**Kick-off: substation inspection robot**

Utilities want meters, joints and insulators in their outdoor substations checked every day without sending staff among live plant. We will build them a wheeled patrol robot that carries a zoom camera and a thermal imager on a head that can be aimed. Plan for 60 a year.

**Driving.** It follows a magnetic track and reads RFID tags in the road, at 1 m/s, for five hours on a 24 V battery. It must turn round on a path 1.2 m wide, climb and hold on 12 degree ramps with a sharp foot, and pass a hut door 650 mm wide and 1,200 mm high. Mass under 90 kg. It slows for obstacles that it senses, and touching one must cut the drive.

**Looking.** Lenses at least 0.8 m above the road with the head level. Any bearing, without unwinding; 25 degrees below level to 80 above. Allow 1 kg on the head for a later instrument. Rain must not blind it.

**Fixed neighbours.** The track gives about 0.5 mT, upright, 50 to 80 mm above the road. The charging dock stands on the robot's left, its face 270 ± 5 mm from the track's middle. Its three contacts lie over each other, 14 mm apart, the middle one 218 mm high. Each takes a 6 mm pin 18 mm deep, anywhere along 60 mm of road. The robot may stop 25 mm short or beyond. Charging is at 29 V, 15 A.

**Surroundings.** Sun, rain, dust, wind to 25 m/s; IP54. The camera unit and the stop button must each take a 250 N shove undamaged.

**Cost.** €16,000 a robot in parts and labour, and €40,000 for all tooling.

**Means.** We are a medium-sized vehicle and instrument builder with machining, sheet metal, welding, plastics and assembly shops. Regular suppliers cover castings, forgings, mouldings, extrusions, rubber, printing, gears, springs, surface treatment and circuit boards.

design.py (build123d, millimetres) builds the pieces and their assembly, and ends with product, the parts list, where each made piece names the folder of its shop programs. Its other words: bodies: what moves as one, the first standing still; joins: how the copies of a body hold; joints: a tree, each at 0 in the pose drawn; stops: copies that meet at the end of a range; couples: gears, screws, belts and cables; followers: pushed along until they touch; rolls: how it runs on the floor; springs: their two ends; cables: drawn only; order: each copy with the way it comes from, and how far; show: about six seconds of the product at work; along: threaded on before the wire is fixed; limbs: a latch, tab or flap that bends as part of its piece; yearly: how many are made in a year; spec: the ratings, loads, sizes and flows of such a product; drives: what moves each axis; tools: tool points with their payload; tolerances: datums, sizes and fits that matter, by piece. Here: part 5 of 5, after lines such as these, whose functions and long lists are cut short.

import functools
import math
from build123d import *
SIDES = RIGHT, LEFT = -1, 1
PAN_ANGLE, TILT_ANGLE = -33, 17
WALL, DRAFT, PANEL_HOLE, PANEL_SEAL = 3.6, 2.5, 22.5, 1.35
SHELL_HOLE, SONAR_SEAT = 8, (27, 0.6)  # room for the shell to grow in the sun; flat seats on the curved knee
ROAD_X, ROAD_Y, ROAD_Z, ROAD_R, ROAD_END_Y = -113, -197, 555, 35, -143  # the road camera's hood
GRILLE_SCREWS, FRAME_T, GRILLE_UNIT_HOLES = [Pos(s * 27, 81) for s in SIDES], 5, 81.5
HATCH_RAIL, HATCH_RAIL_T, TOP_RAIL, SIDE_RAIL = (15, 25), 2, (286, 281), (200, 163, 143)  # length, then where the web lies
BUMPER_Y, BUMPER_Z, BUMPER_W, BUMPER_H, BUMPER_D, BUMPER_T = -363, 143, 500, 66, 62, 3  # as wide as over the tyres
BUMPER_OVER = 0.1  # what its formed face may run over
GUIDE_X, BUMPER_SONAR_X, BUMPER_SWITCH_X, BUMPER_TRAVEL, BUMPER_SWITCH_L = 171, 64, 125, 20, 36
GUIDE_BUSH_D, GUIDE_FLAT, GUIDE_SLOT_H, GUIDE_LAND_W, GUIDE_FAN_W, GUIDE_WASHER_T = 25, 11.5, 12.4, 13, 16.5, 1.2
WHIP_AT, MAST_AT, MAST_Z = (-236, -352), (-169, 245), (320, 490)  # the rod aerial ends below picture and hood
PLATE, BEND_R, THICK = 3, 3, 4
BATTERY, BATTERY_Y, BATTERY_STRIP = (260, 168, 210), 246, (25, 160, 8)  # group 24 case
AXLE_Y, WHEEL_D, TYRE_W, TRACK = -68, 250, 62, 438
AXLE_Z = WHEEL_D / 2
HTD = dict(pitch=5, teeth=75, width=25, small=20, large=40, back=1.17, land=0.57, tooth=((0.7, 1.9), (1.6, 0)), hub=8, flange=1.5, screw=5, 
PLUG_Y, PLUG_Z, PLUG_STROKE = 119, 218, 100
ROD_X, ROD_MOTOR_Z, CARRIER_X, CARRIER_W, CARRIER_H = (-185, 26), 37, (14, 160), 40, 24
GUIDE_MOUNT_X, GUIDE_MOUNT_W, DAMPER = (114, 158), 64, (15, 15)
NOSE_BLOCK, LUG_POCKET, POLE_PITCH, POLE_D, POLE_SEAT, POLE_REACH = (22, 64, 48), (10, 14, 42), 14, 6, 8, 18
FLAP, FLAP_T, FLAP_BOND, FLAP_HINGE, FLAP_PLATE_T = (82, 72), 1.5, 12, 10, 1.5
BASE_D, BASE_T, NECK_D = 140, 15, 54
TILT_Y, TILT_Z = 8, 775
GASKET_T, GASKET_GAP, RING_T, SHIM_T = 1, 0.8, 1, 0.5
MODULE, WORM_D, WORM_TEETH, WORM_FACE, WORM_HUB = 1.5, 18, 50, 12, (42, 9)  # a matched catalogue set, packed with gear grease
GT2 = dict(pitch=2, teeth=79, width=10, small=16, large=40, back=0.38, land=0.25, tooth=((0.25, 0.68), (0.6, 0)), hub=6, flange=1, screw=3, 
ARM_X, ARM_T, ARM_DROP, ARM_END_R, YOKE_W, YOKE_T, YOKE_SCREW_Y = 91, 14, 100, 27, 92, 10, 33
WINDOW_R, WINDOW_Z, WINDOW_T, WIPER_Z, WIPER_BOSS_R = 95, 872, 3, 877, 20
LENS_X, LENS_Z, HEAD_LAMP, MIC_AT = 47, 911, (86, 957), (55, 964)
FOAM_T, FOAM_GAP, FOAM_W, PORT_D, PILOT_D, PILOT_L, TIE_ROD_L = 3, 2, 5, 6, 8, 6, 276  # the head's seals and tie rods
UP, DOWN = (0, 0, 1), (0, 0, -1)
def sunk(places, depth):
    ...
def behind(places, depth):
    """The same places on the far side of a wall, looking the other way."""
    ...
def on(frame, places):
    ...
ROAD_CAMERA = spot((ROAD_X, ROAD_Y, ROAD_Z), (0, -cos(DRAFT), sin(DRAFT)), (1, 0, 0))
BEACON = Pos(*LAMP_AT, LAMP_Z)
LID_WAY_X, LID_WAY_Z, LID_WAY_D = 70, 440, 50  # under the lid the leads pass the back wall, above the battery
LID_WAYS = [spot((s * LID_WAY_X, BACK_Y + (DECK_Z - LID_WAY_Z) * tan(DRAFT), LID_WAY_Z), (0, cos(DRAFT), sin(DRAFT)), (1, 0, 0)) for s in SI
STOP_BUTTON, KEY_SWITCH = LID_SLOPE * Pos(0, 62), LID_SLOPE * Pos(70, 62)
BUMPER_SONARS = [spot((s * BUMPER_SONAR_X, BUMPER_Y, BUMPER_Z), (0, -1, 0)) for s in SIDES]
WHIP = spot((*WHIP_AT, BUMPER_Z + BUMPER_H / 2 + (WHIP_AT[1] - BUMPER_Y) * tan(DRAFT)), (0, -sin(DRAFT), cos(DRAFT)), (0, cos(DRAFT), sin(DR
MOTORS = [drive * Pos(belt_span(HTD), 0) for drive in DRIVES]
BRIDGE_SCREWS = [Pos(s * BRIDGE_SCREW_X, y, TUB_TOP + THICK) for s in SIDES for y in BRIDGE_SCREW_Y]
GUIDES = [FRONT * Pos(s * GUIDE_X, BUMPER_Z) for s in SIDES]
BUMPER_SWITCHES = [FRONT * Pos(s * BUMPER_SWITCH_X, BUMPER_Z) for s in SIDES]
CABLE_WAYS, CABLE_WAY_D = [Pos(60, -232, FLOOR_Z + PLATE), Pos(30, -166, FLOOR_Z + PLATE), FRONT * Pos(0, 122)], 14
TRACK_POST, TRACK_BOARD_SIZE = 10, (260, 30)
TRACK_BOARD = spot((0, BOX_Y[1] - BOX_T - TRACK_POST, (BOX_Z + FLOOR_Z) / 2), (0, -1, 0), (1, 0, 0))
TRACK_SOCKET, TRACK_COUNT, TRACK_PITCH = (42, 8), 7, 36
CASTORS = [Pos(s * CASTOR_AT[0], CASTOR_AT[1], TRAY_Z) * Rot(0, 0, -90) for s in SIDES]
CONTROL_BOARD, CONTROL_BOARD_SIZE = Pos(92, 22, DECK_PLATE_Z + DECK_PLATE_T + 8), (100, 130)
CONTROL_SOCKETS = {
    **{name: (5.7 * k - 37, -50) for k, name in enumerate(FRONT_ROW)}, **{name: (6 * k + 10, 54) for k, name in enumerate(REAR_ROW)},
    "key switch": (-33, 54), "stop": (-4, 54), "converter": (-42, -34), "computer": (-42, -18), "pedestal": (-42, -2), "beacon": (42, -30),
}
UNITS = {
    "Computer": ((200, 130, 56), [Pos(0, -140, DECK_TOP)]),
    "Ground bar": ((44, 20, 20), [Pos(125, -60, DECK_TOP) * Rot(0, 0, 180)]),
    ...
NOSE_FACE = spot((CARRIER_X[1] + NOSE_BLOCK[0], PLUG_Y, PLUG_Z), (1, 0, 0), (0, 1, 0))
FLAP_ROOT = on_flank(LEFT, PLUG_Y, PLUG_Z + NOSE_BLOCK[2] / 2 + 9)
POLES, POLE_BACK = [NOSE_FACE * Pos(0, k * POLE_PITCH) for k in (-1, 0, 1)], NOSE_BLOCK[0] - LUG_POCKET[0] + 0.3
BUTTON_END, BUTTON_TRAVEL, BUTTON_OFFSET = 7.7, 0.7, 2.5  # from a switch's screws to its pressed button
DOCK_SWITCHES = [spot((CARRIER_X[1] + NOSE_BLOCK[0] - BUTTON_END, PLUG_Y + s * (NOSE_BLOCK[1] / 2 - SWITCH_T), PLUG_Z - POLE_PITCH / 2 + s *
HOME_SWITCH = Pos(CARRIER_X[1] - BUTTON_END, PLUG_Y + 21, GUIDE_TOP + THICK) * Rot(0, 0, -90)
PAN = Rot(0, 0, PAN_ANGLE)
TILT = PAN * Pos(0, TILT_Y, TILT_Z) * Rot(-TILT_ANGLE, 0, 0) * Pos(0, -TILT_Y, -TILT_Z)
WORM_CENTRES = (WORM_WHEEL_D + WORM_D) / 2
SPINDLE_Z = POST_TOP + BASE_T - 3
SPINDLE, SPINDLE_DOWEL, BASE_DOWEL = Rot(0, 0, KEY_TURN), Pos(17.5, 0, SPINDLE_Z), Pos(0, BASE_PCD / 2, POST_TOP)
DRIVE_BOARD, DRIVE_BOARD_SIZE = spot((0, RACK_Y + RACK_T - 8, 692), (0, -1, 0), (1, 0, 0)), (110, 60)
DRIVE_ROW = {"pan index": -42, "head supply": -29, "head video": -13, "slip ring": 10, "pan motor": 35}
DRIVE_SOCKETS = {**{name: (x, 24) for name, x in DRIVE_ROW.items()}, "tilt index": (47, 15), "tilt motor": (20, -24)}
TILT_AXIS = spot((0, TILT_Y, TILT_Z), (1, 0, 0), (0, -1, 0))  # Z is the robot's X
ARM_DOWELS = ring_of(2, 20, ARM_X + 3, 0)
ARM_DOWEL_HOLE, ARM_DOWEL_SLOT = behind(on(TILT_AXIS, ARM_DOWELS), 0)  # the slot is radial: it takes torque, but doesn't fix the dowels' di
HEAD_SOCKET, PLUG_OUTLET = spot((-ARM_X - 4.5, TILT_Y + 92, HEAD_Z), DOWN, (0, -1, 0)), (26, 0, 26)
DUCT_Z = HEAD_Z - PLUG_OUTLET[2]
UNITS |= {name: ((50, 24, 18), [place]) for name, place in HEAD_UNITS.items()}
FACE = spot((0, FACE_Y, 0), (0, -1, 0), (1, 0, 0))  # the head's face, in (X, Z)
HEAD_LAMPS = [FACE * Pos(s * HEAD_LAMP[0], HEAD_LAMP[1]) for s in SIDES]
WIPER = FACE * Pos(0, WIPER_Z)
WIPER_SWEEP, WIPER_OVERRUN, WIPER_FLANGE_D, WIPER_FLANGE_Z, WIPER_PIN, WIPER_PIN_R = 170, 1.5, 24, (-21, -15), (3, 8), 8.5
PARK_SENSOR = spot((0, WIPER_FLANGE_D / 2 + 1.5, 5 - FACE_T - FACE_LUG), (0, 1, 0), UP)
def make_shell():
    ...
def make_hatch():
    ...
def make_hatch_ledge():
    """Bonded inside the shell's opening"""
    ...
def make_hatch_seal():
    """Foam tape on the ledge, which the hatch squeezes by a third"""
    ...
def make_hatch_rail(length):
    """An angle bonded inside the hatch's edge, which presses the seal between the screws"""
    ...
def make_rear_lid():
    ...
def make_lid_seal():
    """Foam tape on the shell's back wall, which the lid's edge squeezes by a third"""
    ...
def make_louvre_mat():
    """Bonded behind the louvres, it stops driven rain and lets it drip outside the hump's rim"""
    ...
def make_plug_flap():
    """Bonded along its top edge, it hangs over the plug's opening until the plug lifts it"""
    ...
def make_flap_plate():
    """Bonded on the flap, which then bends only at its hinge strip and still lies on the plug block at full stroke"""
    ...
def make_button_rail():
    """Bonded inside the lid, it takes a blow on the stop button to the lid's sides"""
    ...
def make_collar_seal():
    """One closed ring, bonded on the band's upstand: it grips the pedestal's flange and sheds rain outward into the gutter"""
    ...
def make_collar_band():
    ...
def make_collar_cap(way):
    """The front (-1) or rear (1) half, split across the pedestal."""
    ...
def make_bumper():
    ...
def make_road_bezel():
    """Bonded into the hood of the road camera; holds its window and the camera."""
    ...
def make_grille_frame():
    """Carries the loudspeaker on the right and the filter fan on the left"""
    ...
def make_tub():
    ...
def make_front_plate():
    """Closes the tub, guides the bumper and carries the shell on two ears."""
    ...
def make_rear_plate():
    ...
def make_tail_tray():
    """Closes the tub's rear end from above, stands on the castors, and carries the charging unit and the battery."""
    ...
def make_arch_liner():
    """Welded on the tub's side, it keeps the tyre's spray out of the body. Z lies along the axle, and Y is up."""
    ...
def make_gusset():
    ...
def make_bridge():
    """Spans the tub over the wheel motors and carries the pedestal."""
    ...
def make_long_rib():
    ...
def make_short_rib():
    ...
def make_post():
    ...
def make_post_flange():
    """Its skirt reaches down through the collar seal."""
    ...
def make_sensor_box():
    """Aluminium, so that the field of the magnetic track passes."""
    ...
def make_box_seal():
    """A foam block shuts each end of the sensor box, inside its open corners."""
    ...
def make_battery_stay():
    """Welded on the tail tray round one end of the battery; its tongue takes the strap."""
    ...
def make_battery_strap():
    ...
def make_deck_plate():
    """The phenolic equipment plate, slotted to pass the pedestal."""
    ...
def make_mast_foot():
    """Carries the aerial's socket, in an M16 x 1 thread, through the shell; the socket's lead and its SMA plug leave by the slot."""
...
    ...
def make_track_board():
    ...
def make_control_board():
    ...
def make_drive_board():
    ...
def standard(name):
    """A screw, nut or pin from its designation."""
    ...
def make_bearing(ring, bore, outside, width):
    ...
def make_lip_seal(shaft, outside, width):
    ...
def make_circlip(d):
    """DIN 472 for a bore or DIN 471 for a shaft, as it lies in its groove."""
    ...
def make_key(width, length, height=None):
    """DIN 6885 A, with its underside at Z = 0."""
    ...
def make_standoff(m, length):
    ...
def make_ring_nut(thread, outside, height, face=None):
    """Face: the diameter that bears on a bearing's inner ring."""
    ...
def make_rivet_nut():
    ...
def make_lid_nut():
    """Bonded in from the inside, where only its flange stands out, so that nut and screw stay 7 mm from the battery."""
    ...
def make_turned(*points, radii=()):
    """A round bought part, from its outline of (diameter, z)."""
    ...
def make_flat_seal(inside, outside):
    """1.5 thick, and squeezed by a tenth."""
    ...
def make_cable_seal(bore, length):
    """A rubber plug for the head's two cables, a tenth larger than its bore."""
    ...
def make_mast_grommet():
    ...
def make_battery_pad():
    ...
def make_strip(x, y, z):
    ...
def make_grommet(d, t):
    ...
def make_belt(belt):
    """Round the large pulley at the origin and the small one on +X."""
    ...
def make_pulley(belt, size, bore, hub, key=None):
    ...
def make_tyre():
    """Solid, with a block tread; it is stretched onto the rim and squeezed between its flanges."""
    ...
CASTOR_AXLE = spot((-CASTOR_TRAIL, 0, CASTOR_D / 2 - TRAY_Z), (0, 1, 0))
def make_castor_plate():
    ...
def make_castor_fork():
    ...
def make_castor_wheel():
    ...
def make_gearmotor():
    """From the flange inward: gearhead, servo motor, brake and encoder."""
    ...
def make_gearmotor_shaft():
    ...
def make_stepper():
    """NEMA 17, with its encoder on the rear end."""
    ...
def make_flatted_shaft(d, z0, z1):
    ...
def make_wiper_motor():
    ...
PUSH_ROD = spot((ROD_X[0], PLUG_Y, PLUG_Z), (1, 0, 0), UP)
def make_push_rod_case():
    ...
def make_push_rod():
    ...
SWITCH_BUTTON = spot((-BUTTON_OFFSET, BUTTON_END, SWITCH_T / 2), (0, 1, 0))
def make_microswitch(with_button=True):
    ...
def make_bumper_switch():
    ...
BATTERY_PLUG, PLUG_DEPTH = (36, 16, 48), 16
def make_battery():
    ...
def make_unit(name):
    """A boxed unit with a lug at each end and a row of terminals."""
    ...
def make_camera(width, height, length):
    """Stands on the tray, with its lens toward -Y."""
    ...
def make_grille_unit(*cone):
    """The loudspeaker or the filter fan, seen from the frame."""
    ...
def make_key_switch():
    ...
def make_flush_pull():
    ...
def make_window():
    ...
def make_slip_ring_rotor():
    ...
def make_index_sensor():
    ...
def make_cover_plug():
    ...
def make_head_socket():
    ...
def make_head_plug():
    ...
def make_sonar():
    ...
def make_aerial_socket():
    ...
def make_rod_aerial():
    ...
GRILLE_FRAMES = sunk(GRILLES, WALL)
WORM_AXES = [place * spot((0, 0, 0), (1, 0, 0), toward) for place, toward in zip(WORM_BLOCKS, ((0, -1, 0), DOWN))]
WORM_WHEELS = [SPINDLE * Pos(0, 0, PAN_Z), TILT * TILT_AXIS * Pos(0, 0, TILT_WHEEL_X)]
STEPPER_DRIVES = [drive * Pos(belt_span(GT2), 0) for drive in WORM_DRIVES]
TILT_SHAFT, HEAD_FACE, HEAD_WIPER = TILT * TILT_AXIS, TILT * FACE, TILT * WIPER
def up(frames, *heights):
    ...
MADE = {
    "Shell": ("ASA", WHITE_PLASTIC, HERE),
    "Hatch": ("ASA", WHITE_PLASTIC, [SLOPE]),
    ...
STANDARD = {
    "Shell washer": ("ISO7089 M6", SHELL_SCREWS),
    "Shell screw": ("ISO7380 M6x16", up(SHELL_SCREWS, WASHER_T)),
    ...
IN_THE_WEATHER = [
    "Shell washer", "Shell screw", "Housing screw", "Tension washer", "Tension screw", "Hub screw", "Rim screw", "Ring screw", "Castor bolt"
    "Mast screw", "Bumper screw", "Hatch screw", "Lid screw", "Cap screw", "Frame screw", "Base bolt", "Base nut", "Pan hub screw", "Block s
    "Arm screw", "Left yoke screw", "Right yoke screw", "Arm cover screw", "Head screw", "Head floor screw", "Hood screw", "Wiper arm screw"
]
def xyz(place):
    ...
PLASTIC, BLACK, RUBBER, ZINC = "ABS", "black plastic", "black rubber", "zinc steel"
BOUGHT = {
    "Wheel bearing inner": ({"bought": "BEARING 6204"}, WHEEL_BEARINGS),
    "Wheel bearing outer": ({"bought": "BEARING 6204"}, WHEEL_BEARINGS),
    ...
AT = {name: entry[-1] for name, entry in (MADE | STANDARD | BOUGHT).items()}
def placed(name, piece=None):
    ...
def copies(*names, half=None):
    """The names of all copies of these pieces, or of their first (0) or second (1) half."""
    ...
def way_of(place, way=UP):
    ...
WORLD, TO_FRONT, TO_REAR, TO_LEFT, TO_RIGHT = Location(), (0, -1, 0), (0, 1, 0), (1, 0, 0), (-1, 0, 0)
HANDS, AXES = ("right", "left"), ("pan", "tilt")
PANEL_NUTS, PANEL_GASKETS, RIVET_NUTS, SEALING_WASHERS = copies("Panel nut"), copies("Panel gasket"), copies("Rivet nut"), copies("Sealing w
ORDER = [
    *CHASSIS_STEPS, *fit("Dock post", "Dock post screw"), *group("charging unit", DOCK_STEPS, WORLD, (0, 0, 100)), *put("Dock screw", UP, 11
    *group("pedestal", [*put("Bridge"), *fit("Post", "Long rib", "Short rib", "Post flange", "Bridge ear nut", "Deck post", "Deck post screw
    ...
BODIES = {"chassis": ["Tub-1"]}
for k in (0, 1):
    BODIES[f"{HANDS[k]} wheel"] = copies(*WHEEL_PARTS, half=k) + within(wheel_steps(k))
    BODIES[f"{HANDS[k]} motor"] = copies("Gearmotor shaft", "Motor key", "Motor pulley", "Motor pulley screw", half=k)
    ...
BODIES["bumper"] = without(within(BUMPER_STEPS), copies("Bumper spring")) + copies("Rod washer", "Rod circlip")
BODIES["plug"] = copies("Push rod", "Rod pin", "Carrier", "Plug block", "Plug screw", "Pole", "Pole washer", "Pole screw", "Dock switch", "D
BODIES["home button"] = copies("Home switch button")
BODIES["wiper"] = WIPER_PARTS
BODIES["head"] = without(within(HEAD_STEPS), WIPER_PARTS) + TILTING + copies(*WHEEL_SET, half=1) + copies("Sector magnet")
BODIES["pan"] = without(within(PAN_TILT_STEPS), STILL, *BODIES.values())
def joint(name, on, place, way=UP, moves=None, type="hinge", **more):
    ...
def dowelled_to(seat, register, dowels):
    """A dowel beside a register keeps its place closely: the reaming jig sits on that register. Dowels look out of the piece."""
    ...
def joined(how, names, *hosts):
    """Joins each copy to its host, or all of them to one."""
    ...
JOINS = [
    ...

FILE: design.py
    *joined("weld", copies("Bridge", "Post flange", "Long rib", "Short rib"), "Post-1"), *joined("weld", copies("Long rib", "Short rib"), "Bridge-1"),
    *joined("press", copies("Tub nut", "Floor nut"), "Tub-1"), *joined("press", "Front nut", "Front plate-1"), *joined("press", "Strap nut", "Battery strap-1"),
    *joined("press", "Castor nut", "Tail tray-1"), *joined("press", "Battery plug", "Battery-1"),  # the plug is held by its sprung contacts
    *joined("press", "Ear nut", "Front plate-1", "Tail tray-1", "Tail tray-1"), *joined("press", "Bridge ear nut", "Bridge-1"),
    *joined("press", copies("Rack nut", "Drive standoff"), "Board rack-1"),
    *joined("press", "Wheel bearing inner", *copies("Wheel shaft")), *joined("press", "Wheel seal", *copies("Wheel housing")),
    *joined("press", "Pan bearing inner", "Spindle-1"), *joined("press", "Pan seal", "Pan hub-1"),  # the wheel and pan bearings' outer rings slip in, up to a circlip
    *joined("press", "Tilt bearing inner", "Tilt shaft-1"), *joined("press", copies("Tilt bearing outer", "Tilt seal"), "Pan case-1"),
    *joined("glue", "Worm bearing inner", *copies("Worm shaft")), *joined("glue", "Worm bearing outer", *copies("Worm block")),
    *joined("press", "Worm pin", *copies("Worm")), *joined("press", "Worm pin", *copies("Worm shaft")),
    *joined("press", "Rod pin", "Carrier-1"), *joined("press", "Rod pin", "Push rod-1"), *joined("press", "Wiper bush", "Face plate-1"),
    *joined("press", "Shaft cable seal", "Tilt shaft-1"), *joined("press", "Wiper stop pin", "Wiper spindle-1"),
    *joined("crimp", RIVET_NUTS[:4], "Hatch ledge-1"), *joined("crimp", RIVET_NUTS[4:], "Shell-1"),
    *joined("glue", copies("Hatch ledge", "Road bezel", "Lid seal", "Plug flap"), "Shell-1"), *joined("glue", copies("Button rail", "Louvre mat"), "Rear lid-1"), *joined("glue", "Battery pad", "Battery strap-1"),
    *joined("glue", "Collar seal", "Collar band-1"), *joined("glue", "Flap plate", "Plug flap-1"), *joined("glue", "Lid nut", "Shell-1"),
    *joined("glue", "Park magnet", "Wiper spindle-1"), *joined("glue", "Park sensor", "Wiper plate-1"), *joined("glue", "Wiper cap", "Wiper arm-1"),
    *joined("glue", "Hatch seal", "Hatch ledge-1"), *joined("glue", copies("Flush pull", "Top rail", "Side rail"), "Hatch-1"),
    *joined("glue", "Battery strip", "Tail tray-1"), *joined("glue", "Box seal", "Sensor box-1"),
    *joined("glue", copies("Road camera", "Road window"), "Road bezel-1"), *joined("glue", "Slip ring", "Spindle-1"),
    *joined("glue", copies("Index magnet", "Sector magnet"), *copies("Worm wheel")), *joined("glue", "Vent membrane", "Head case-1"), *joined("glue", "Index sensor", "Board rack-1"),
    *joined("glue", copies("Window mask", "Head lamp", "Microphone"), "Face plate-1"), *joined("glue", copies("Window", "Lens ring"), "Window mask-1"),
    *joined("glue", "Germanium window", "Lens ring-1"), *joined("glue", "Wiper blade", "Wiper arm-1"), *joined("glue", "Head gasket", "Face plate-1", "Head back-1"),
]

def terminal(name, along=0, k=0, rise=18):
    """The end of a lead at a boxed unit's terminals, and the point over it."""
    (_, y, z), place = UNITS[name][0], UNITS[name][1][k]
    return [place * Pos(along, y / 2 - 4, z - 6 + h) for h in (0, rise)]


def socket(board, x, y, rise=16):
    return [board * Pos(x, y, 1.6 + h) for h in (0, rise)]


def back_of(place, depth, run=15):
    """A lead that comes straight to the back of a part."""
    return sunk([place], depth + run) + sunk([place], depth)


def run(body, points, frame=WORLD):
    return [[body, xyz(frame * (p if isinstance(p, Location) else Pos(p)))] for p in points]


def cable(d, *runs, finish=RUBBER):
    return {"d": d, "finish": finish, "through": [point for points in runs for point in points]}


def lead(d, *points, finish=RUBBER):
    return cable(d, run("chassis", points), finish=finish)


def control(name):
    return socket(CONTROL_BOARD, *CONTROL_SOCKETS[name])


def forward(name):
    """From the control board's front edge, over the computer and down behind the hatch."""
    x = control(name)[0].position.X
    return [*control(name), (x, -58, 394), (x, -90, 397), (x, -205, 395), (x, -242, 360), (x, -240, 250)]


def rearward(name):
    """From the control board's rear edge to the gap in front of the battery."""
    x = control(name)[0].position.X
    return [*control(name), (x, 105, 358), (x, 134, 342)]


def through_the_wall(k, x):
    """From the body through a grommet into the room under the lid; the battery's plug passes it too."""
    return on(LID_WAYS[k], [Pos(x, -26, -30), Pos(x, -5, -18), Pos(x, 0, -2), Pos(x, 0, 14)])


def to_the_lid(name, x):
    return [*control(name), control(name)[1] * Pos(0, 20, 24), *through_the_wall(1, x)]


def from_the_battery(x):
    return [*up([AT["Battery plug"][0] * Pos(x, 0)], BATTERY_PLUG[2], BATTERY_PLUG[2] + 15), (x - LID_WAY_X, 178, LID_WAY_Z - 3), *through_the_wall(0, x)[::-1]]


def beside_the_deck(x, z):
    """Forward under the filter fan."""
    return [(x - 16, 130, z + 8), (x, 106, z), (x, 20, z), (x, -55, z)]


def inward(name):
    return [*control(name), control(name)[1] * Pos(-6, -15, 28)]


def up_the_post(x):
    return [(x, -60, 380), (x, -30, 372), (x, -6, 385), (x, 0, 420), (x * 0.8, 0, 600), (x * 0.8, 0, SPINDLE_TOP - 30)]


def to_the_head(name, y):
    """In a free loop that the tilt shaft winds up, through that shaft and up the right arm, to the plug under the head."""
    loop = [(DRIVE_ROW[name] - 3, -68, 738), (-50, -60 + y, 757), (-63, -51 + y, 776), (-56, -45 + y, 794 + y), (-38, -41 + y, 794 + y), (-27, -29, 786 + y)]
    turning = [(-26, -12, TILT_Z), (-28, TILT_Y - 5, TILT_Z + y), (-45, TILT_Y + y, TILT_Z), (-70, TILT_Y + y, TILT_Z), (-84, TILT_Y + y, TILT_Z), (-98, TILT_Y + y, TILT_Z), (-107, TILT_Y + y, TILT_Z + 12)]
    rising = [(-103, TILT_Y + y, DUCT_Z - 20), (-101, TILT_Y + 6 + y, DUCT_Z - 5 - y), *[(-101, TILT_Y + run, DUCT_Z - y) for run in (22, 44)], *[HEAD_SOCKET * Pos(PLUG_OUTLET) * Pos(run, 0, y) for run in (6, 0)]]
    return [*run("pan", [*socket(DRIVE_BOARD, *DRIVE_SOCKETS[name], 9), *loop], PAN), *run("head", turning + rising, TILT)]


def to_the_plug(d, y, z, *points, start, finish=RUBBER):
    """A loop under the bridge, long enough for the stroke, and on through the carrier's channel."""
    y, z = PLUG_Y + y, PLUG_Z + z
    channel = [(-20, y, z + 20), (12, y, z), (37, y, z), (58, y, z)]
    return cable(d, run("chassis", [*start, (30, y + 18, z + 72), (-25, y + 18, z + 60), (-48, y + 10, z + 43)]), run("plug", [*channel, *points]), finish=finish)


def in_the_plug(*points):
    """Across, up, and behind the plug block's face."""
    return [NOSE_FACE * Pos(y, z, -depth) for y, z, depth in points]


def to_pole(k, y, z, terminals, finish):
    across, height = 4 * (k - 1), POLE_PITCH * (k - 1)
    pocket = in_the_plug((across, 5, 75), (across, 5, 27), (across, 4 + height / 4, 19.5), (across, height * 0.8, 18.5), (across / 2, height, POLE_BACK + 3.2))
    return to_the_plug(3.2, y, z, *pocket, start=[*terminals, *beside_the_deck(176 + 4 * k, 316)[::-1], (110, 145, 312)], finish=finish)


def from_switch(k):
    """From a dock switch's upper terminal along the groove in the plug block."""
    s = SIDES[k]
    return [DOCK_SWITCHES[k] * Pos(s * 8, -9.3, 3.2), *in_the_plug((s * 26, 7, 19.5), (s * 14, 7, 17))]


def in_head(d, along, *points):
    return cable(d, run("head", [*terminal("Head terminals", along), *points], TILT))


def in_case(d, name, *points):
    return cable(d, run("pan", [*socket(DRIVE_BOARD, *DRIVE_SOCKETS[name], 8), *points], PAN))


# Supply rails. The battery gives 29.2 V at the end of a charge; pulling its plug isolates the robot.
#   24 V, 40 A fuse: battery > fuse block > contactor > wheel drivers (10 A each, 25 A peak) > motors, brakes and encoders.
#     The drivers brake with 13 N m a wheel at most, and the spring brakes hold 12.8, enough for a 15 degree slope; the castors stay down up to 15.
#   24 V, 10 A fuse: fuse block > key switch > control board > converter, and a 1 A fuse > fan, beacon and stop chain.
#     The stop button drops a self-holding relay, which only the key's start position sets again. That relay and both
#     bumper switches lie in series with the contactor's coil, so each cuts the wheel drives and lets the brakes fall in.
#     The contactor holds itself, and closes again only on a new command. A second relay bridges the bumper switches
#     and bars forward drive, for backing off. The 3 A branch to push rod, steppers and wiper motor runs through the
#     button's other contact and the self-holding relay's other pole, so it too stays dead until the key resets it.
#   Charging, 15 A: plus pole > charge diode > 20 A fuse > battery, so the poles are dead until the dock feeds them.
#   12 V, 10 A: converter > computer, video server, bridge, road camera and the loudspeaker's amplifier; a 1 A fuse > receiver, tag reader and sonars;
#     a 3 A fuse > two ways of the slip ring > the head's terminals > cameras, lamps, heater, microphone and the wiper's park switch.
#   5 V, 0.5 A: a regulator on each board > controllers, track sensors, limit switches, index sensors, stepper encoders.
#   The drive board carries both stepper drivers (1.5 A each); 12 V keeps its encoders counting during a stop.
#   0 V: the ground bar joins battery, drivers, control board, the minus and earth poles, and the chassis.
# Signals: zoom camera, thermal imager and microphone each have their own pair through the slip ring to the video server.
# The leads to the lid have a plug under it, and those to the pan-tilt unit one in the top of the post.
# The head plugs in from outside, on 13 poles. Its two cables are threaded into the tilt shaft before their board plugs go on.
CABLES = [
    lead(6, *from_the_battery(8), (-48, 124, 368), (-12, 135, 332), (60, 136, 324), *beside_the_deck(173, 324), (178, -90, 338), (178, -130, 358), (172, -185, 372), *terminal("Main fuse", 10)[::-1], finish="red rubber"),
    lead(6, *from_the_battery(-8), (-56, 112, 384), (6, 116, 368), (100, 116, 366), (146, 90, 366), (150, -40, 370), (146, -62, 380), *terminal("Ground bar", -12)[::-1]),
    lead(3, *terminal("Ground bar", -8), (150, -76, 372), (168, -78, 355), (169, -76, 322), BRIDGE_SCREWS[2] * Pos(0, 0, 6), finish="green rubber"),
    lead(6, *terminal("Main fuse", -3), (128, -182, 398), *terminal("Contactor", -10)[::-1], finish="red rubber"),
    *[lead(4.5, *terminal("Contactor", 3 * s), (112, -215, 392), (100, -250, 335), (s * 72, -240, 220), *terminal("Wheel driver", s * 16, k)[::-1], finish="red rubber") for k, s in enumerate(SIDES)],
    *[lead(4.5, *terminal("Ground bar", 6 + 3 * s), (108, -100, 398), (106, -212, 398), (106, -254, 335), (s * 78, -238, 220), *terminal("Wheel driver", s * 22, k)[::-1]) for k, s in enumerate(SIDES)],
    lead(4, *terminal("Ground bar", 13), (95, -50, 402), (62, 30, 392), *socket(CONTROL_BOARD, CONTROL_SOCKETS["key switch"][0], CONTROL_SOCKETS["key switch"][1] - 2)[::-1]),
    lead(4.5, *terminal("Charge diode", 12), (100, -214, 378), *terminal("Main fuse", -10)[::-1], finish="red rubber"),
    *[lead(d, *terminal("Wheel driver", -s * x, k, 14), (s * (48 - x), -200, 125), (s * z, -110, 135), *[MOTORS[k] * Pos(-r, 0, z) for r in (60, 30)]) for k, s in enumerate(SIDES) for d, x, z in ((6, 4, 15), (4, 14, -35))],
    *[lead(3, *forward(f"{HANDS[k]} driver"), (s * 58, -238, 200), *terminal("Wheel driver", s * 7, k, 14)[::-1]) for k, s in enumerate(SIDES)],
    *[lead(3, *forward(f"{HANDS[k]} bumper"), (s * 115, -232, 200), *back_of(BUMPER_SWITCHES[k], BUMPER_SWITCH_L)) for k, s in enumerate(SIDES)],
    lead(4, *forward("track"), (96, -243, 130), (62, -234, 102), (60, -232, 84), (55, -230, 75), *socket(TRACK_BOARD, *TRACK_SOCKET, 10)[::-1]),
    lead(4, *forward("tag reader"), (24, -240, 135), (28, -222, 102), (30, -174, 101), (30, -166, 88), (30, -166, 76), (30, -164, 58), *terminal("Tag reader", 30, rise=12)[::-1]),
    *[cable(3, run("chassis", [*forward(f"sonar {k}"), (s * 2, -240, 165), (s * 2, -258, 126), (s * 2, -280, 122), (s * 3, -292, 123)]), run("bumper", [(s * 45, -302, 135), *back_of(BUMPER_SONARS[k], 22, 25)])) for k, s in enumerate(SIDES)],
    *[lead(3, *forward(f"sonar {k + 2}"), (s * 105, -272, 232), *back_of(AT["Hatch sonar"][2 * k + 1], 22)) for k, s in enumerate(SIDES)],
    *[lead(3, *forward(f"sonar {k + 4}")[:4], (s * 100, -165, 412), *back_of(AT["Hatch sonar"][2 * k], 22)) for k, s in enumerate(SIDES)],
    lead(3, *forward("contactor")[:3], *terminal("Contactor", 6, rise=22)[::-1]),
    lead(3, *control("beacon"), (146, -110, 440), *back_of(BEACON, 30 - PANEL_SEAL)),
    lead(4, *terminal("Main fuse", 3), (170, -180, 394), (168, -110, 394), (148, -50, 390), (146, 60, 382), (105, 105, 388), *through_the_wall(1, 10), (78, 192, 416), *back_of(KEY_SWITCH, 40 - PANEL_SEAL)),
    lead(4, *to_the_lid("key switch", 0), (66, 192, 416), *back_of(KEY_SWITCH * Pos(-5, 0), 40 - PANEL_SEAL)),
    lead(3, *to_the_lid("stop", -10), (42, 176, 420), (10, 190, 402), *back_of(STOP_BUTTON, 47 - PANEL_SEAL)),
    lead(3, *back_of(STOP_BUTTON * Pos(5, 5), 47 - PANEL_SEAL)[::-1], *back_of(KEY_SWITCH * Pos(0, 6), 40 - PANEL_SEAL)),
    lead(2.5, *control("fan"), (125, 55, 395), *back_of(GRILLE_FRAMES[1] * Pos(20, 20), FRAME_T + 32)),
    lead(4, *rearward("push rod"), (85, 152, 318), (-60, 154, 290), (-108, 152, 262), (-115, PLUG_Y + 16, PLUG_Z + ROD_MOTOR_Z)),
    lead(2.5, *rearward("home switch"), (114, 141, 300), (116, 140, 255), *on(HOME_SWITCH, [Pos(0.8, -22, 5), Pos(0.8, -9.3, 3.2)])),
    to_pole(0, 8.8, 6.3, [*terminal("Ground bar", -4), (165, -80, 366), (182, -76, 332)], RUBBER),
    to_pole(1, 8.8, 9.8, [*terminal("Ground bar"), (165, -84, 372), (186, -80, 332)], "green rubber"),
    to_pole(2, 12.2, 6.3, [*terminal("Charge diode", -12), (110, -226, 378), (165, -222, 378), (184, -170, 350), (187, -110, 334)], "red rubber"),
    to_the_plug(2, 12.2, 9.8, *in_the_plug((10, 8, 75), (10, 7, 25)), *from_switch(1)[::-1], start=[*rearward("dock switches"), (100, 148, 318)]),
    cable(2, run("plug", [*from_switch(0), *in_the_plug((0, 7, 14)), *from_switch(1)[::-1]])),
    lead(5, *inward("converter"), (-40, -62, 398), (-130, -100, 385), *terminal("Converter", 18)[::-1]),
    lead(4, *terminal("Converter", 6), (-120, -110, 396), *terminal("Computer", -55)[::-1]),
    *[lead(3, *terminal("Converter", -4 - 4 * k), (-142, -80, 378), *terminal(name, -18)[::-1]) for k, name in enumerate(("Video server", "Wireless bridge"))],
    lead(4, *terminal("Computer", -35), *terminal("Video server", 18, rise=30)[::-1]),
    lead(4, *terminal("Video server", 8), *terminal("Wireless bridge", 8)[::-1]),
    lead(4, *terminal("Computer", 40), *inward("computer")[::-1]),
    lead(3, *forward("receiver")[:5], (-20, -222, 372), *terminal("Remote receiver", 10)[::-1]),
    lead(3, *terminal("Wireless bridge", 18), (-85, 130, 350), (-125, 140, 305), (-160, 165, 265), *on(AT["Mast foot"][0] * Pos(0, 0, MAST_Z[0]), [Pos(35, 0, -74), Pos(14, 0, -73), Pos(3, 0, -63), Pos(0, 0, -46), Pos(0, 0, -10)])),
    cable(3, run("chassis", [*terminal("Remote receiver", -10), (-90, -255, 335), (-170, -295, 215), (-190, -296, 170)]), run("bumper", [(-234, -318, 148), (-236, -345, 146), WHIP * Pos(0, 0, -12)])),
    lead(4, *terminal("Video server", -6), (-105, -90, 440), (ROAD_X, -135, 525), *back_of(ROAD_CAMERA, 35, 14)),
    lead(3, *terminal("Converter", -12), (-128, -120, 384), *terminal("Amplifier", 11)[::-1]),
    lead(3, *terminal("Computer", -15), (-100, -60, 396), *terminal("Amplifier")[::-1]),
    lead(3, *terminal("Amplifier", -11), (-128, -20, 380), *back_of(GRILLE_FRAMES[0], FRAME_T + 37)),
    lead(5, *inward("pedestal"), (40, -25, 385), (25, -55, 385), *up_the_post(4)),
    lead(5, *terminal("Video server", 0, rise=26), (-45, -50, 385), *up_the_post(-4)),
    cable(5, run("pan", [(0, 0, SPINDLE_TOP + 19), (0, -8, 757), (2, -40, 759), (6, -66, 746), *socket(DRIVE_BOARD, *DRIVE_SOCKETS["slip ring"], 8)[::-1]], PAN)),
    cable(3.5, to_the_head("head supply", -2)),
    cable(3.5, to_the_head("head video", 2)),
    in_head(5, -5, (-72, 100, 918), (-92, 102, 902), *back_of(HEAD_SOCKET, 10)),
    in_case(4, "pan motor", (30, -66, 738), (24, -45, 760), (24, 0, 756), (24, 12, 754), (24, WORM_CENTRES - 24, 756)),
    in_case(4, "tilt motor", (20, -68, 657), (20, -52, 655), (30, -38, 664), (32, -20, 675), (36, -16, 678)),
    in_case(2, "pan index", (-42, -66, 730), (-40, -40, 734), (-38, -12, 728), (-31, -10, 727)),
    in_case(2, "tilt index", (47, -70, 722), (42, -64, 740), (38, -50, 751), (38, -12, 750), (46, 1, 749)),
    *[in_head(4, -14 + 5 * k, (s * LENS_X, 40, 925), (s * LENS_X, 12, 918), (s * LENS_X, -3 - 5 * k, 915)) for k, s in enumerate(SIDES)],

    *[in_head(2.5, -1 + 2 * k, (s * 84, 20, 955), *back_of(HEAD_LAMPS[k], 24)) for k, s in enumerate(SIDES)],
    in_head(2, 8, (40, 10, 962), *back_of(FACE * Pos(*MIC_AT), 18)),
    in_head(3, 11, (0, 20, 950), (0, -78, 958), (0, -94, 952), (0, -95.5, WIPER_Z + 64)),
    in_head(2, 5, (-6, 20, 954), (-6, -78, 962), (-4, -108, 952), *on(WIPER * PARK_SENSOR, [Pos(0, 0, 35), Pos(0, 0, 5)])),
    in_head(2.5, 14, *terminal("Head heater")[::-1]),
]

if __name__ == "__main__":
    assembly = Compound(children=[
        *placed("Shell", make_shell()),  # Shell
        *placed("Hatch", make_hatch()),  # Hatch
        *placed("Hatch ledge", make_hatch_ledge()),  # Hatch ledge
        *placed("Top rail", make_hatch_rail(TOP_RAIL[0])),  # Top rail
        *placed("Side rail", make_hatch_rail(SIDE_RAIL[0])),  # Side rail
        *placed("Rear lid", make_rear_lid()),  # Rear lid
        *placed("Button rail", make_button_rail()),  # Button rail
        *placed("Collar seal", make_collar_seal()),  # Collar seal
        *placed("Plug flap", make_plug_flap()),  # Plug flap
        *placed("Flap plate", make_flap_plate()),  # Flap plate
        *placed("Bumper", make_bumper()),  # Bumper
        *placed("Collar band", make_collar_band()),  # Collar band
        *placed("Front cap", make_collar_cap(-1)),  # Front cap
        *placed("Rear cap", make_collar_cap(1)),  # Rear cap
        *placed("Road bezel", make_road_bezel()),  # Road bezel
        *placed("Grille frame", make_grille_frame()),  # Grille frame
        *placed("Tub", make_tub()),  # Tub
        *placed("Front plate", make_front_plate()),  # Front plate
        *placed("Rear plate", make_rear_plate()),  # Rear plate
        *placed("Tail tray", make_tail_tray()),  # Tail tray
        *placed("Gusset", make_gusset()),  # Gusset
        *placed("Arch liner", make_arch_liner()),  # Arch liner
        *placed("Bridge", make_bridge()),  # Bridge
        *placed("Long rib", make_long_rib()),  # Long rib
        *placed("Short rib", make_short_rib()),  # Short rib
        *placed("Post", make_post()),  # Post
        *placed("Post flange", make_post_flange()),  # Post flange
        *placed("Sensor box", make_sensor_box()),  # Sensor box
        *placed("Battery stay", make_battery_stay()),  # Battery stay
        *placed("Battery strap", make_battery_strap()),  # Battery strap
        *placed("Deck plate", make_deck_plate()),  # Deck plate
        *placed("Mast foot", make_mast_foot()),  # Mast foot
        *placed("Bumper beam", make_bumper_beam()),  # Bumper beam
        *placed("Guide bush", make_guide_bush()),  # Guide bush
        *placed("Guide rod", make_guide_rod()),  # Guide rod
        *placed("Bumper spring", make_bumper_spring()),  # Bumper spring
        *placed("Wheel housing", make_wheel_housing()),  # Wheel housing
        *placed("Wheel spacer", make_wheel_spacer()),  # Wheel spacer
        *placed("Wheel sleeve", make_wheel_sleeve()),  # Wheel sleeve
        *placed("Wheel shaft", make_wheel_shaft()),  # Wheel shaft
        *placed("Wheel hub", make_wheel_hub()),  # Wheel hub
        *placed("Hub cap", make_hub_cap()),  # Hub cap
        *placed("Rim", make_rim()),  # Rim
        *placed("Rim ring", make_rim_ring()),  # Rim ring
        *placed("Motor plate", make_motor_plate()),  # Motor plate
        *placed("Dock base", make_dock_base()),  # Dock base
        *placed("Rod mount", make_rod_mount()),  # Rod mount
        *placed("Lower guide", make_lower_guide()),  # Lower guide
        *placed("Upper guide", make_upper_guide()),  # Upper guide
        *placed("Carrier", make_carrier()),  # Carrier
        *placed("Plug block", make_plug_block()),  # Plug block
        *placed("Pole", make_pole()),  # Pole
        *placed("Pan base", make_pan_base()),  # Pan base
        *placed("Spindle", make_spindle()),  # Spindle
        *placed("Pan hub", make_pan_hub()),  # Pan hub
        *placed("Pan spacer", make_pan_spacer()),  # Pan spacer
        *placed("Thrust ring", make_thrust_ring()),  # Thrust ring
        *placed("Seal sleeve", make_seal_sleeve()),  # Seal sleeve
        *placed("Worm shaft", make_worm_shaft()),  # Worm shaft
        *placed("Worm block", make_worm_block()),  # Worm block
        *placed("Worm shim", make_worm_shim()),  # Worm shim
        *placed("Stepper plate", make_stepper_plate()),  # Stepper plate
        *placed("Pan case", make_pan_case()),  # Pan case
        *placed("Pan cover", make_pan_cover()),  # Pan cover
        *placed("Cover gasket", make_cover_gasket()),  # Cover gasket
        *placed("Board rack", make_board_rack()),  # Board rack
        *placed("Tilt shaft", make_tilt_shaft()),  # Tilt shaft
        *placed("Right arm", make_arm(RIGHT)),  # Right arm
        *placed("Left arm", make_arm(LEFT)),  # Left arm
        *placed("Arm cover", make_arm_cover()),  # Arm cover
        *placed("Yoke", make_yoke()),  # Yoke
        *placed("Head case", make_head_case()),  # Head case
        *placed("Head gasket", make_head_gasket()),  # Head gasket
        *placed("Head back", make_head_back()),  # Head back
        *placed("Face plate", make_face_plate()),  # Face plate
        *placed("Window mask", make_window_mask()),  # Window mask
        *placed("Lens ring", make_lens_ring()),  # Lens ring
        *placed("Hood", make_hood()),  # Hood
        *placed("Camera tray", make_camera_tray()),  # Camera tray
        *placed("Wiper plate", make_wiper_plate()),  # Wiper plate
        *placed("Wiper spindle", make_wiper_spindle()),  # Wiper spindle
        *placed("Wiper arm", make_wiper_arm()),  # Wiper arm
        *placed("Track board", make_track_board()),  # Track board
        *placed("Control board", make_control_board()),  # Control board
        *placed("Drive board", make_drive_board()),  # Drive board
        *placed("Wheel bearing inner", make_bearing("inner", 20, 47, 14)),  # Wheel bearing inner
        *placed("Wheel bearing outer", make_bearing("outer", 20, 47, 14)),  # Wheel bearing outer
        *placed("Pan bearing inner", make_bearing("inner", 35, 62, 14)),  # Pan bearing inner
        *placed("Pan bearing outer", make_bearing("outer", 35, 62, 14)),  # Pan bearing outer
        *placed("Tilt bearing inner", make_bearing("inner", 25, 47, 12)),  # Tilt bearing inner
        *placed("Tilt bearing outer", make_bearing("outer", 25, 47, 12)),  # Tilt bearing outer
        *placed("Worm bearing inner", make_bearing("inner", 8, 22, 7)),  # Worm bearing inner
        *placed("Worm bearing outer", make_bearing("outer", 8, 22, 7)),  # Worm bearing outer
        *placed("Wheel seal", make_lip_seal(25, 47, 7)),  # Wheel seal
        *placed("Pan seal", make_lip_seal(45, 62, 8)),  # Pan seal
        *placed("Tilt seal", make_lip_seal(30, 47, 7)),  # Tilt seal
        *placed("Housing circlip", make_circlip(47)),  # Housing circlip
        *placed("Pan circlip", make_circlip(62)),  # Pan circlip
        *placed("Wheel circlip", make_circlip(20)),  # Wheel circlip
        *placed("Bush circlip", make_circlip(GUIDE_BUSH_D)),  # Bush circlip
        *placed("Rod circlip", make_circlip(12)),  # Rod circlip
        *placed("Rod washer", make_turned((12.1, 0), (18, 0), (18, GUIDE_WASHER_T), (12.1, GUIDE_WASHER_T))),  # Rod washer
        *placed("Tilt circlip", make_circlip(25)),  # Tilt circlip
        *placed("Pulley key", make_key(6, WHEEL_KEYS[0][1])),  # Pulley key
        *placed("Hub key", make_key(6, WHEEL_KEYS[1][1])),  # Hub key
        *placed("Motor key", make_key(5, 25)),  # Motor key
        *placed("Worm wheel key", make_key(WORM_KEY_W, WORM_KEY_L, WORM_KEY_H)),  # Worm wheel key
        *placed("Gearmotor", make_gearmotor()),  # Gearmotor
        *placed("Gearmotor shaft", make_gearmotor_shaft()),  # Gearmotor shaft
        *placed("Motor post", make_standoff(6, 45)),  # Motor post
        *placed("Wheel pulley", make_pulley(HTD, "large", 20, 42, (6, 2.8))),  # Wheel pulley
        *placed("Motor pulley", make_pulley(HTD, "small", 14, 28, (5, 2.3))),  # Motor pulley
        *placed("Wheel belt", make_belt(HTD)),  # Wheel belt
        *placed("Tyre", make_tyre()),  # Tyre
        *placed("Castor plate", make_castor_plate()),  # Castor plate
        *placed("Castor fork", make_castor_fork()),  # Castor fork
        *placed("Castor wheel", make_castor_wheel()),  # Castor wheel
        *placed("Castor nut", standard("CLINCH M8")),  # Castor nut
        *placed("Battery", make_battery()),  # Battery
        *placed("Battery plug", make_strip(*BATTERY_PLUG)),  # Battery plug
        *placed("Battery pad", make_battery_pad()),  # Battery pad
        *placed("Battery strip", make_strip(*BATTERY_STRIP)),  # Battery strip
        *placed("Computer", make_unit("Computer")),  # Computer
        *placed("Ground bar", make_unit("Ground bar")),  # Ground bar
        *placed("Charge diode", make_unit("Charge diode")),  # Charge diode
        *placed("Converter", make_unit("Converter")),  # Converter
        *placed("Contactor", make_unit("Contactor")),  # Contactor
        *placed("Main fuse", make_unit("Main fuse")),  # Main fuse
        *placed("Video server", make_unit("Video server")),  # Video server
        *placed("Wireless bridge", make_unit("Wireless bridge")),  # Wireless bridge
        *placed("Remote receiver", make_unit("Remote receiver")),  # Remote receiver
        *placed("Amplifier", make_unit("Amplifier")),  # Amplifier
        *placed("Wheel driver", make_unit("Wheel driver")),  # Wheel driver
        *placed("Tag reader", make_unit("Tag reader")),  # Tag reader
        *placed("Deck post", make_standoff(6, 30)),  # Deck post
        *placed("Track post", make_standoff(3, TRACK_POST)),  # Track post
        *placed("Board spacer", make_sleeve(3.2, 6, 8)),  # Board spacer
        *placed("Dock post", make_standoff(6, 20)),  # Dock post
        *placed("Push rod case", make_push_rod_case()),  # Push rod case
        *placed("Push rod", make_push_rod()),  # Push rod
        *placed("Rod pin", make_turned((0, 0), (6.04, 0), (6.04, CARRIER_W), (0, CARRIER_W))),  # Rod pin
        *placed("Damper", make_turned((0, 5), (4, 5), (4, 0), (DAMPER[0], 0), DAMPER, (4, 15), (4, 10), (0, 10))),  # Damper
        *placed("Pole washer", make_turned((4.3, 0), (9, 0), (9, 1), (4.3, 1))),  # Pole washer
        *placed("Dock switch", make_microswitch()),  # Dock switch
        *placed("Home switch", make_microswitch(with_button=False)),  # Home switch
        *placed("Home switch button", make_turned((0, -4), (2, -4), (2, 0), (0, 0))),  # Home switch button
        *placed("Bumper switch", make_bumper_switch()),  # Bumper switch
        *placed("Switch plunger", make_turned((0, -4), (6, -4), (6, SPRING_L + 4), (0, SPRING_L + 4), radii=[0, 0, 1.5])),  # Switch plunger
        *placed("Switch nut", make_ring_nut(12, 16, 3)),  # Switch nut
        *placed("Hatch sonar", make_sonar()),  # Hatch sonar
        *placed("Bumper sonar", make_sonar()),  # Bumper sonar
        *placed("Beacon", make_turned((0, -30), (22, -30), (22, 0), (47, 0), (47, 11), (0, 11))),  # Beacon
        *placed("Beacon dome", make_turned((0, 11), (45, 11), (43, 36), (0, 36), radii=[0, 0, 17])),  # Beacon dome
        *placed("Stop button", make_turned((0, -47), (22, -47), (22, 0), (29.5, 0), (29.5, 11), (20, 11), (20, 24), (40, 26), (40, 39), (0, 39), radii=[0] * 8 + [7])),  # Stop button
        *placed("Key switch", make_key_switch()),  # Key switch
        *placed("Panel nut", make_ring_nut(22, 27, 3.5)),  # Panel nut
        *placed("Panel gasket", make_flat_seal(22, 26)),  # Panel gasket
        *placed("Sealing washer", make_flat_seal(4, 8)),  # Sealing washer
        *placed("Whip aerial", make_turned((0, -12), (5, -12), (5, 0), (9, 0), (9, 45), (8, 55), (6, 145), (0, 145), radii=[0] * 6 + [2.5])),  # Whip aerial
        *placed("Rod aerial", make_rod_aerial()),  # Rod aerial
        *placed("Aerial socket", make_aerial_socket()),  # Aerial socket
        *placed("Road camera", make_turned((0, -35), (29.9, -35), (29.9, 20), (20, 20), (20, 18), (0, 18))),  # Road camera
        *placed("Road window", make_turned((0, 0), (50, 0), (50, 3), (0, 3))),  # Road window
        *placed("Flush pull", make_flush_pull()),  # Flush pull
        *placed("Hatch seal", make_hatch_seal()),  # Hatch seal
        *placed("Lid seal", make_lid_seal()),  # Lid seal
        *placed("Louvre mat", make_louvre_mat()),  # Louvre mat
        *placed("Box seal", make_box_seal()),  # Box seal
        *placed("Bumper sleeve", make_sleeve(6.3, SHELL_HOLE - 0.1, BUMPER_T + BUMPER_OVER)),  # Bumper sleeve
        *placed("Chassis grommet", make_grommet(CABLE_WAY_D, PLATE)),  # Chassis grommet
        *placed("Wall grommet", make_grommet(LID_WAY_D, WALL)),  # Wall grommet
        *placed("Mast grommet", make_mast_grommet()),  # Mast grommet
        *placed("Shaft cable seal", make_cable_seal(14, 8)),  # Shaft cable seal
        *placed("Head socket", make_head_socket()),  # Head socket
        *placed("Head plug", make_head_plug()),  # Head plug
        *placed("Block ring", make_turned((4.2, 0), (8, 0), (8, RING_T), (4.2, RING_T))),  # Block ring
        *placed("Rack ring", make_turned((4.2, 0), (8, 0), (8, RING_T), (4.2, RING_T))),  # Rack ring
        *placed("Rivet nut", make_rivet_nut()),  # Rivet nut
        *placed("Lid nut", make_lid_nut()),  # Lid nut
        *placed("Loudspeaker", make_grille_unit((92, 0), (92, THICK), (50, 22), (60, 22), (60, 37))),  # Loudspeaker
        *placed("Air filter", make_grille_unit((92, 0), (92, 32))),  # Air filter
        *placed("Spindle nut", make_ring_nut(35, 52, 9, 43)),  # Spindle nut
        *placed("Worm wheel", make_worm_wheel()),  # Worm wheel
        *placed("Worm", make_worm()),  # Worm
        *placed("Worm pin", make_turned((0, 0), (3.04, 0), (3.04, WORM_BOSS_D), (0, WORM_BOSS_D))),  # Worm pin
        *placed("Sector magnet", make_sector_magnet()),  # Sector magnet
        *placed("Slip ring", make_turned((0, -30), (12.5, -30), (12.5, 0), (20, 0), (20, 1.5), (7.9, 1.5), (7.9, -5.9), (10.1, -5.9), (10.1, -10.1), (0, -10.1))),  # Slip ring
        *placed("Slip ring rotor", make_slip_ring_rotor()),  # Slip ring rotor
        *placed("Stepper", make_stepper()),  # Stepper
        *placed("Stepper shaft", make_flatted_shaft(5, -20, 24)),  # Stepper shaft
        *placed("Worm pulley", make_pulley(GT2, "large", 8, 18)),  # Worm pulley
        *placed("Stepper pulley", make_pulley(GT2, "small", 5, 13)),  # Stepper pulley
        *placed("Worm belt", make_belt(GT2)),  # Worm belt
        *placed("Index sensor", make_index_sensor()),  # Index sensor
        *placed("Cover plug", make_cover_plug()),  # Cover plug
        *placed("Tray post", make_standoff(4, 20)),  # Tray post
        *placed("Back sleeve", make_sleeve(4.3, PILOT_D, PILOT_L)),  # Back sleeve
        *placed("Vent membrane", make_strip(17, 32, 0.4)),  # Vent membrane
        *placed("Thermal imager", make_camera(52, 56, 100)),  # Thermal imager
        *placed("Zoom camera", make_camera(50, 60, 95)),  # Zoom camera
        *placed("Head terminals", make_unit("Head terminals")),  # Head terminals
        *placed("Head heater", make_unit("Head heater")),  # Head heater
        *placed("Window", make_window()),  # Window
        *placed("Germanium window", make_turned((0, 0), (50, 0), (50, 2), (0, 2))),  # Germanium window
        *placed("Head lamp", make_turned((0, -24), (30, -24), (30, 0), (32, 0), (32, 2), (22, 2), (22, -2), (0, -2))),  # Head lamp
        *placed("Lamp lens", make_turned((0, -2), (22, -2), (22, 2), (0, 4))),  # Lamp lens
        *placed("Microphone", make_turned((0, -18), (10, -18), (10, 0), (16, 0), (16, 4), (0, 4), radii=[0, 0, 0, 0, 2])),  # Microphone
        *placed("Wiper motor", make_wiper_motor()),  # Wiper motor
        *placed("Wiper motor shaft", make_flatted_shaft(6, -15, 14)),  # Wiper motor shaft
        *placed("Wiper bush", make_turned((12.03, -14), (14.04, -14), (14.04, 0), (20, 0), (20, 1), (12.03, 1))),  # Wiper bush
        *placed("Park sensor", make_index_sensor()),  # Park sensor
        *placed("Wiper cap", make_turned((0, 0), (17, 0), (17, 3), (0, 3), radii=[0, 0, 2.5])),  # Wiper cap
        *placed("Wiper blade", make_wiper_blade()),  # Wiper blade
        *placed("Shell washer"),  # Shell washer
        *placed("Shell screw"),  # Shell screw
        *placed("Ear nut"),  # Ear nut
        *placed("Bridge ear nut"),  # Bridge ear nut
        *placed("Tub nut"),  # Tub nut
        *placed("Floor nut"),  # Floor nut
        *placed("Front nut"),  # Front nut
        *placed("Strap nut"),  # Strap nut
        *placed("Strap screw"),  # Strap screw
        *placed("Housing screw"),  # Housing screw
        *placed("Bridge screw"),  # Bridge screw
        *placed("Gearhead screw"),  # Gearhead screw
        *placed("Motor post screw"),  # Motor post screw
        *placed("Tension washer"),  # Tension washer
        *placed("Tension screw"),  # Tension screw
        *placed("Wheel pulley screw"),  # Wheel pulley screw
        *placed("Motor pulley screw"),  # Motor pulley screw
        *placed("Hub screw"),  # Hub screw
        *placed("Rim screw"),  # Rim screw
        *placed("Ring screw"),  # Ring screw
        *placed("Castor bolt"),  # Castor bolt
        *placed("Box screw"),  # Box screw
        *placed("Track wall screw"),  # Track wall screw
        *placed("Track board screw"),  # Track board screw
        *placed("Tub unit screw"),  # Tub unit screw
        *placed("Deck unit screw"),  # Deck unit screw
        *placed("Deck post screw"),  # Deck post screw
        *placed("Deck washer"),  # Deck washer
        *placed("Deck screw"),  # Deck screw
        *placed("Control board screw"),  # Control board screw
        *placed("Mast screw"),  # Mast screw
        *placed("Bumper screw"),  # Bumper screw
        *placed("Whip nut"),  # Whip nut
        *placed("Dock screw"),  # Dock screw
        *placed("Dock post screw"),  # Dock post screw
        *placed("Rod foot screw"),  # Rod foot screw
        *placed("Push rod screw"),  # Push rod screw
        *placed("Damper screw"),  # Damper screw
        *placed("Guide screw"),  # Guide screw
        *placed("Plug screw"),  # Plug screw
        *placed("Pole screw"),  # Pole screw
        *placed("Dock switch screw"),  # Dock switch screw
        *placed("Home switch screw"),  # Home switch screw
        *placed("Hatch screw"),  # Hatch screw
        *placed("Lid screw"),  # Lid screw
        *placed("Cap screw"),  # Cap screw
        *placed("Tongue screw"),  # Tongue screw
        *placed("Frame screw"),  # Frame screw
        *placed("Grille unit screw"),  # Grille unit screw
        *placed("Base bolt"),  # Base bolt
        *placed("Base nut"),  # Base nut
        *placed("Base dowel"),  # Base dowel
        *placed("Spindle screw"),  # Spindle screw
        *placed("Pan hub screw"),  # Pan hub screw
        *placed("Block screw"),  # Block screw
        *placed("Stepper plate screw"),  # Stepper plate screw
        *placed("Stepper screw"),  # Stepper screw
        *placed("Worm pulley screw"),  # Worm pulley screw
        *placed("Stepper pulley screw"),  # Stepper pulley screw
        *placed("Worm wheel screw"),  # Worm wheel screw
        *placed("Index magnet"),  # Index magnet
        *placed("Rack nut"),  # Rack nut
        *placed("Rack screw"),  # Rack screw
        *placed("Drive standoff"),  # Drive standoff
        *placed("Drive board screw"),  # Drive board screw
        *placed("Cover screw"),  # Cover screw
        *placed("Arm screw"),  # Arm screw
        *placed("Arm dowel"),  # Arm dowel
        *placed("Left yoke screw"),  # Left yoke screw
        *placed("Right yoke screw"),  # Right yoke screw
        *placed("Arm cover screw"),  # Arm cover screw
        *placed("Head screw"),  # Head screw
        *placed("Head floor screw"),  # Head floor screw
        *placed("Tray screw"),  # Tray screw
        *placed("Camera screw"),  # Camera screw
        *placed("Head unit screw"),  # Head unit screw
        *placed("Tie rod"),  # Tie rod
        *placed("Back nut"),  # Back nut
        *placed("Hood screw"),  # Hood screw
        *placed("Wiper motor screw"),  # Wiper motor screw
        *placed("Wiper plate screw"),  # Wiper plate screw
        *placed("Wiper spindle screw"),  # Wiper spindle screw
        *placed("Wiper stop pin"),  # Wiper stop pin
        *placed("Park magnet"),  # Park magnet
        *placed("Wiper arm screw"),  # Wiper arm screw
        *placed("Hub O-ring"),  # Hub O-ring
        *placed("Sleeve O-ring"),  # Sleeve O-ring
        *placed("Wiper O-ring"),  # Wiper O-ring
    ])

product = {
    "name": "Substation inspection robot",
    "yearly": 60,
    "pieces": {
        **{name: {"folder": name.lower().replace(" ", "_"), "material": material, "finish": finish} for name, (material, finish, _) in MADE.items()},
        **{name: {"bought": designation, **({"finish": "stainless steel"} if name in IN_THE_WEATHER else {})} for name, (designation, _) in STANDARD.items()},
        **{name: entry for name, (entry, _) in BOUGHT.items()},
    },
    "bodies": BODIES,
    "joins": JOINS,
    "joints": [
        *[joint(f"{hand} wheel", "chassis", Pos(0, AXLE_Y, AXLE_Z), TO_LEFT) for hand in HANDS],
        *[joint(f"{hand} motor", "chassis", Pos(motor.position), TO_LEFT) for hand, motor in zip(HANDS, MOTORS)],  # the gearhead's output
        *[joint(f"{hand} castor", "chassis", castor) for hand, castor in zip(HANDS, CASTORS)],
        *[joint(f"{hand} castor wheel", f"{hand} castor", castor * CASTOR_AXLE) for hand, castor in zip(HANDS, CASTORS)],
        joint("bumper", "chassis", GUIDES[0], DOWN, type="slide", range=[0, BUMPER_TRAVEL]),
        *[joint(f"{hand} plunger", "chassis", switch, DOWN, type="slide", range=[0, BUMPER_TRAVEL + 1]) for hand, switch in zip(HANDS, BUMPER_SWITCHES)],
        joint("plug", "chassis", PUSH_ROD, type="slide", range=[0, PLUG_STROKE]),
        joint("home button", "chassis", HOME_SWITCH * SWITCH_BUTTON, type="slide", range=[0, BUTTON_TRAVEL]),
        joint("pan", "chassis", WORM_WHEELS[0]),
        joint("tilt", "pan", TILT_SHAFT, DOWN, "head", range=[-30 - TILT_ANGLE, 90 - TILT_ANGLE]),
        *[joint(f"{axis} worm", "pan", worm) for axis, worm in zip(AXES, WORM_AXES)],
        *[joint(f"{axis} motor", "pan", drive, DOWN) for axis, drive in zip(AXES, STEPPER_DRIVES)],
        joint("wiper", "head", HEAD_WIPER, DOWN, range=[-WIPER_OVERRUN, WIPER_SWEEP + WIPER_OVERRUN]),
    ],
    "stops": [
        {"joint": "bumper", "at": 0, "between": ["Rod washer-1", "Guide bush-1"]},
        {"joint": "bumper", "at": BUMPER_TRAVEL, "between": ["Guide rod-1", "Guide bush-1"]},
        *[{"joint": "wiper", "at": end, "between": ["Wiper stop pin-1", "Wiper plate-1"]} for end in (-WIPER_OVERRUN, WIPER_SWEEP + WIPER_OVERRUN)],
    ],
    "couples": [
        *[{"follows": f"{hand} motor", "drive": f"{hand} wheel", "between": copies("Motor pulley", "Wheel pulley", half=k), "belt": f"Wheel belt-{k + 1}"} for k, hand in enumerate(HANDS)],
        *[{"follows": f"{axis} worm", "drive": axis, "ratio": SIDES[k] * WORM_TEETH, "between": copies("Worm", "Worm wheel", half=k)} for k, axis in enumerate(AXES)],
        *[{"follows": f"{axis} motor", "drive": f"{axis} worm", "between": copies("Stepper pulley", "Worm pulley", half=k), "belt": f"Worm belt-{k + 1}"} for k, axis in enumerate(AXES)],
    ],
    "followers": [
        *[{"joint": f"{hand} plunger", "between": [f"Switch plunger-{k + 1}", "Bumper beam-1"], "toward": -1} for k, hand in enumerate(HANDS)],
        {"joint": "home button", "between": ["Home switch button-1", "Plug block-1"], "toward": 1},
        {"joint": "flap", "between": ["flap", "Pole-3", "Plug block-1"], "toward": -1},
    ],
    "springs": [{"copy": f"Bumper spring-{k + 1}", "from": ["chassis", xyz(seat)], "to": ["bumper", xyz(seat * Pos(0, 0, SPRING_L))]} for k, seat in enumerate(AT["Bumper spring"])],
    "limbs": [
        {"name": "flap", "of": "Plug flap-1", "box": [xyz(Pos(-FLAP_T, -FLAP[0], -FLAP[1] - 1) * FLAP_ROOT), xyz(Pos(FLAP_BOND, FLAP[0], 0) * FLAP_ROOT)],
         "at": xyz(FLAP_ROOT * Pos(0, 0, FLAP_T)), "axis": list(TO_FRONT), "range": [0, 90], "with": ["Flap plate-1"]},
    ],
    "rolls": {"along": list(TO_FRONT), "wheels": [[f"{hand} {wheel}", f"{piece}-{k + 1}"] for wheel, piece in (("wheel", "Tyre"), ("castor wheel", "Castor wheel")) for k, hand in enumerate(HANDS)]},
    "drives": [
        *[{"joint": f"{hand} wheel", "by": copies("Gearmotor", "Gearmotor shaft", half=k), "rated": 14, "peak": 28, "speed": 560, "brake": True} for k, hand in enumerate(HANDS)],
        {"joint": "pan", "by": copies("Stepper", "Stepper shaft", half=0), "rated": 6, "peak": 12, "speed": 60},
        {"joint": "tilt", "by": copies("Stepper", "Stepper shaft", half=1), "rated": 12, "peak": 20, "speed": 30},
        {"joint": "wiper", "by": ["Wiper motor-1", "Wiper motor shaft-1"], "rated": 0.5, "peak": 1, "speed": 180},
        {"joint": "plug", "by": ["Push rod case-1", "Push rod-1"], "rated": 200, "peak": 250, "speed": 15},
    ],
    "tools": [{"on": "Head case-1", "at": xyz(HEAD_FACE * Pos(0, LENS_Z)), "payload_kg": 1}],  # as far from the tilt axis as its centre of mass may be
    "tolerances": {
        "Tilt shaft": dowelled_to(Pos(0, 0, ARM_X + 3), Pos(15, 0, ARM_X), ARM_DOWELS),
        "Left arm": dowelled_to(TILT_AXIS * Pos(0, 0, ARM_X + 3), TILT_AXIS * Pos(30.05 / 2, 0, ARM_X + 1.5), [ARM_DOWEL_HOLE]),
        "Spindle": dowelled_to(Pos(-NECK_D / 3, 0, SPINDLE_Z), Pos((NECK_D - 0.05) / 2, 0, SPINDLE_Z + 1.5), behind([SPINDLE_DOWEL], 0)),
        "Pan base": dowelled_to(Pos(-NECK_D / 3, 0, SPINDLE_Z), Pos(NECK_D / 2, 0, SPINDLE_Z + 1.5), [SPINDLE * SPINDLE_DOWEL]),
    },
    "cables": CABLES,
    "order": ORDER,
    "show": [
        {"move": {"plug": PLUG_STROKE}, "seconds": 0.7},
        {"move": {"plug": 0}, "seconds": 0.7},
        {"move": {"roll": 500, "pan": -PAN_ANGLE, "tilt": -TILT_ANGLE}, "seconds": 1.6},
        {"move": {"pan": 110, "tilt": 45}, "seconds": 1.4},
        {"light": True, "move": {"wiper": WIPER_SWEEP}, "seconds": 0.6},
        {"move": {"wiper": 0, "pan": -40, "tilt": -35}, "seconds": 1.4},
        {"move": {"pan": 0, "tilt": 0}, "seconds": 0.8},
    ],
    # The head and the pan case are sealed. Shell, tub and arch liners shed rain and spray, but the skirt has no seal, so the boards are varnished
    "spec": {
        "grams": 75000, "volts": 24, "ip": 54, "run_hours": 5, "hot": {"Head heater-1": 45},
        "loads": [{"on": "Stop button-1", "newtons": 250, "way": way_of(STOP_BUTTON, DOWN)}, {"on": "Pan case-1", "newtons": 250, "way": list(TO_LEFT)}],
    },
}
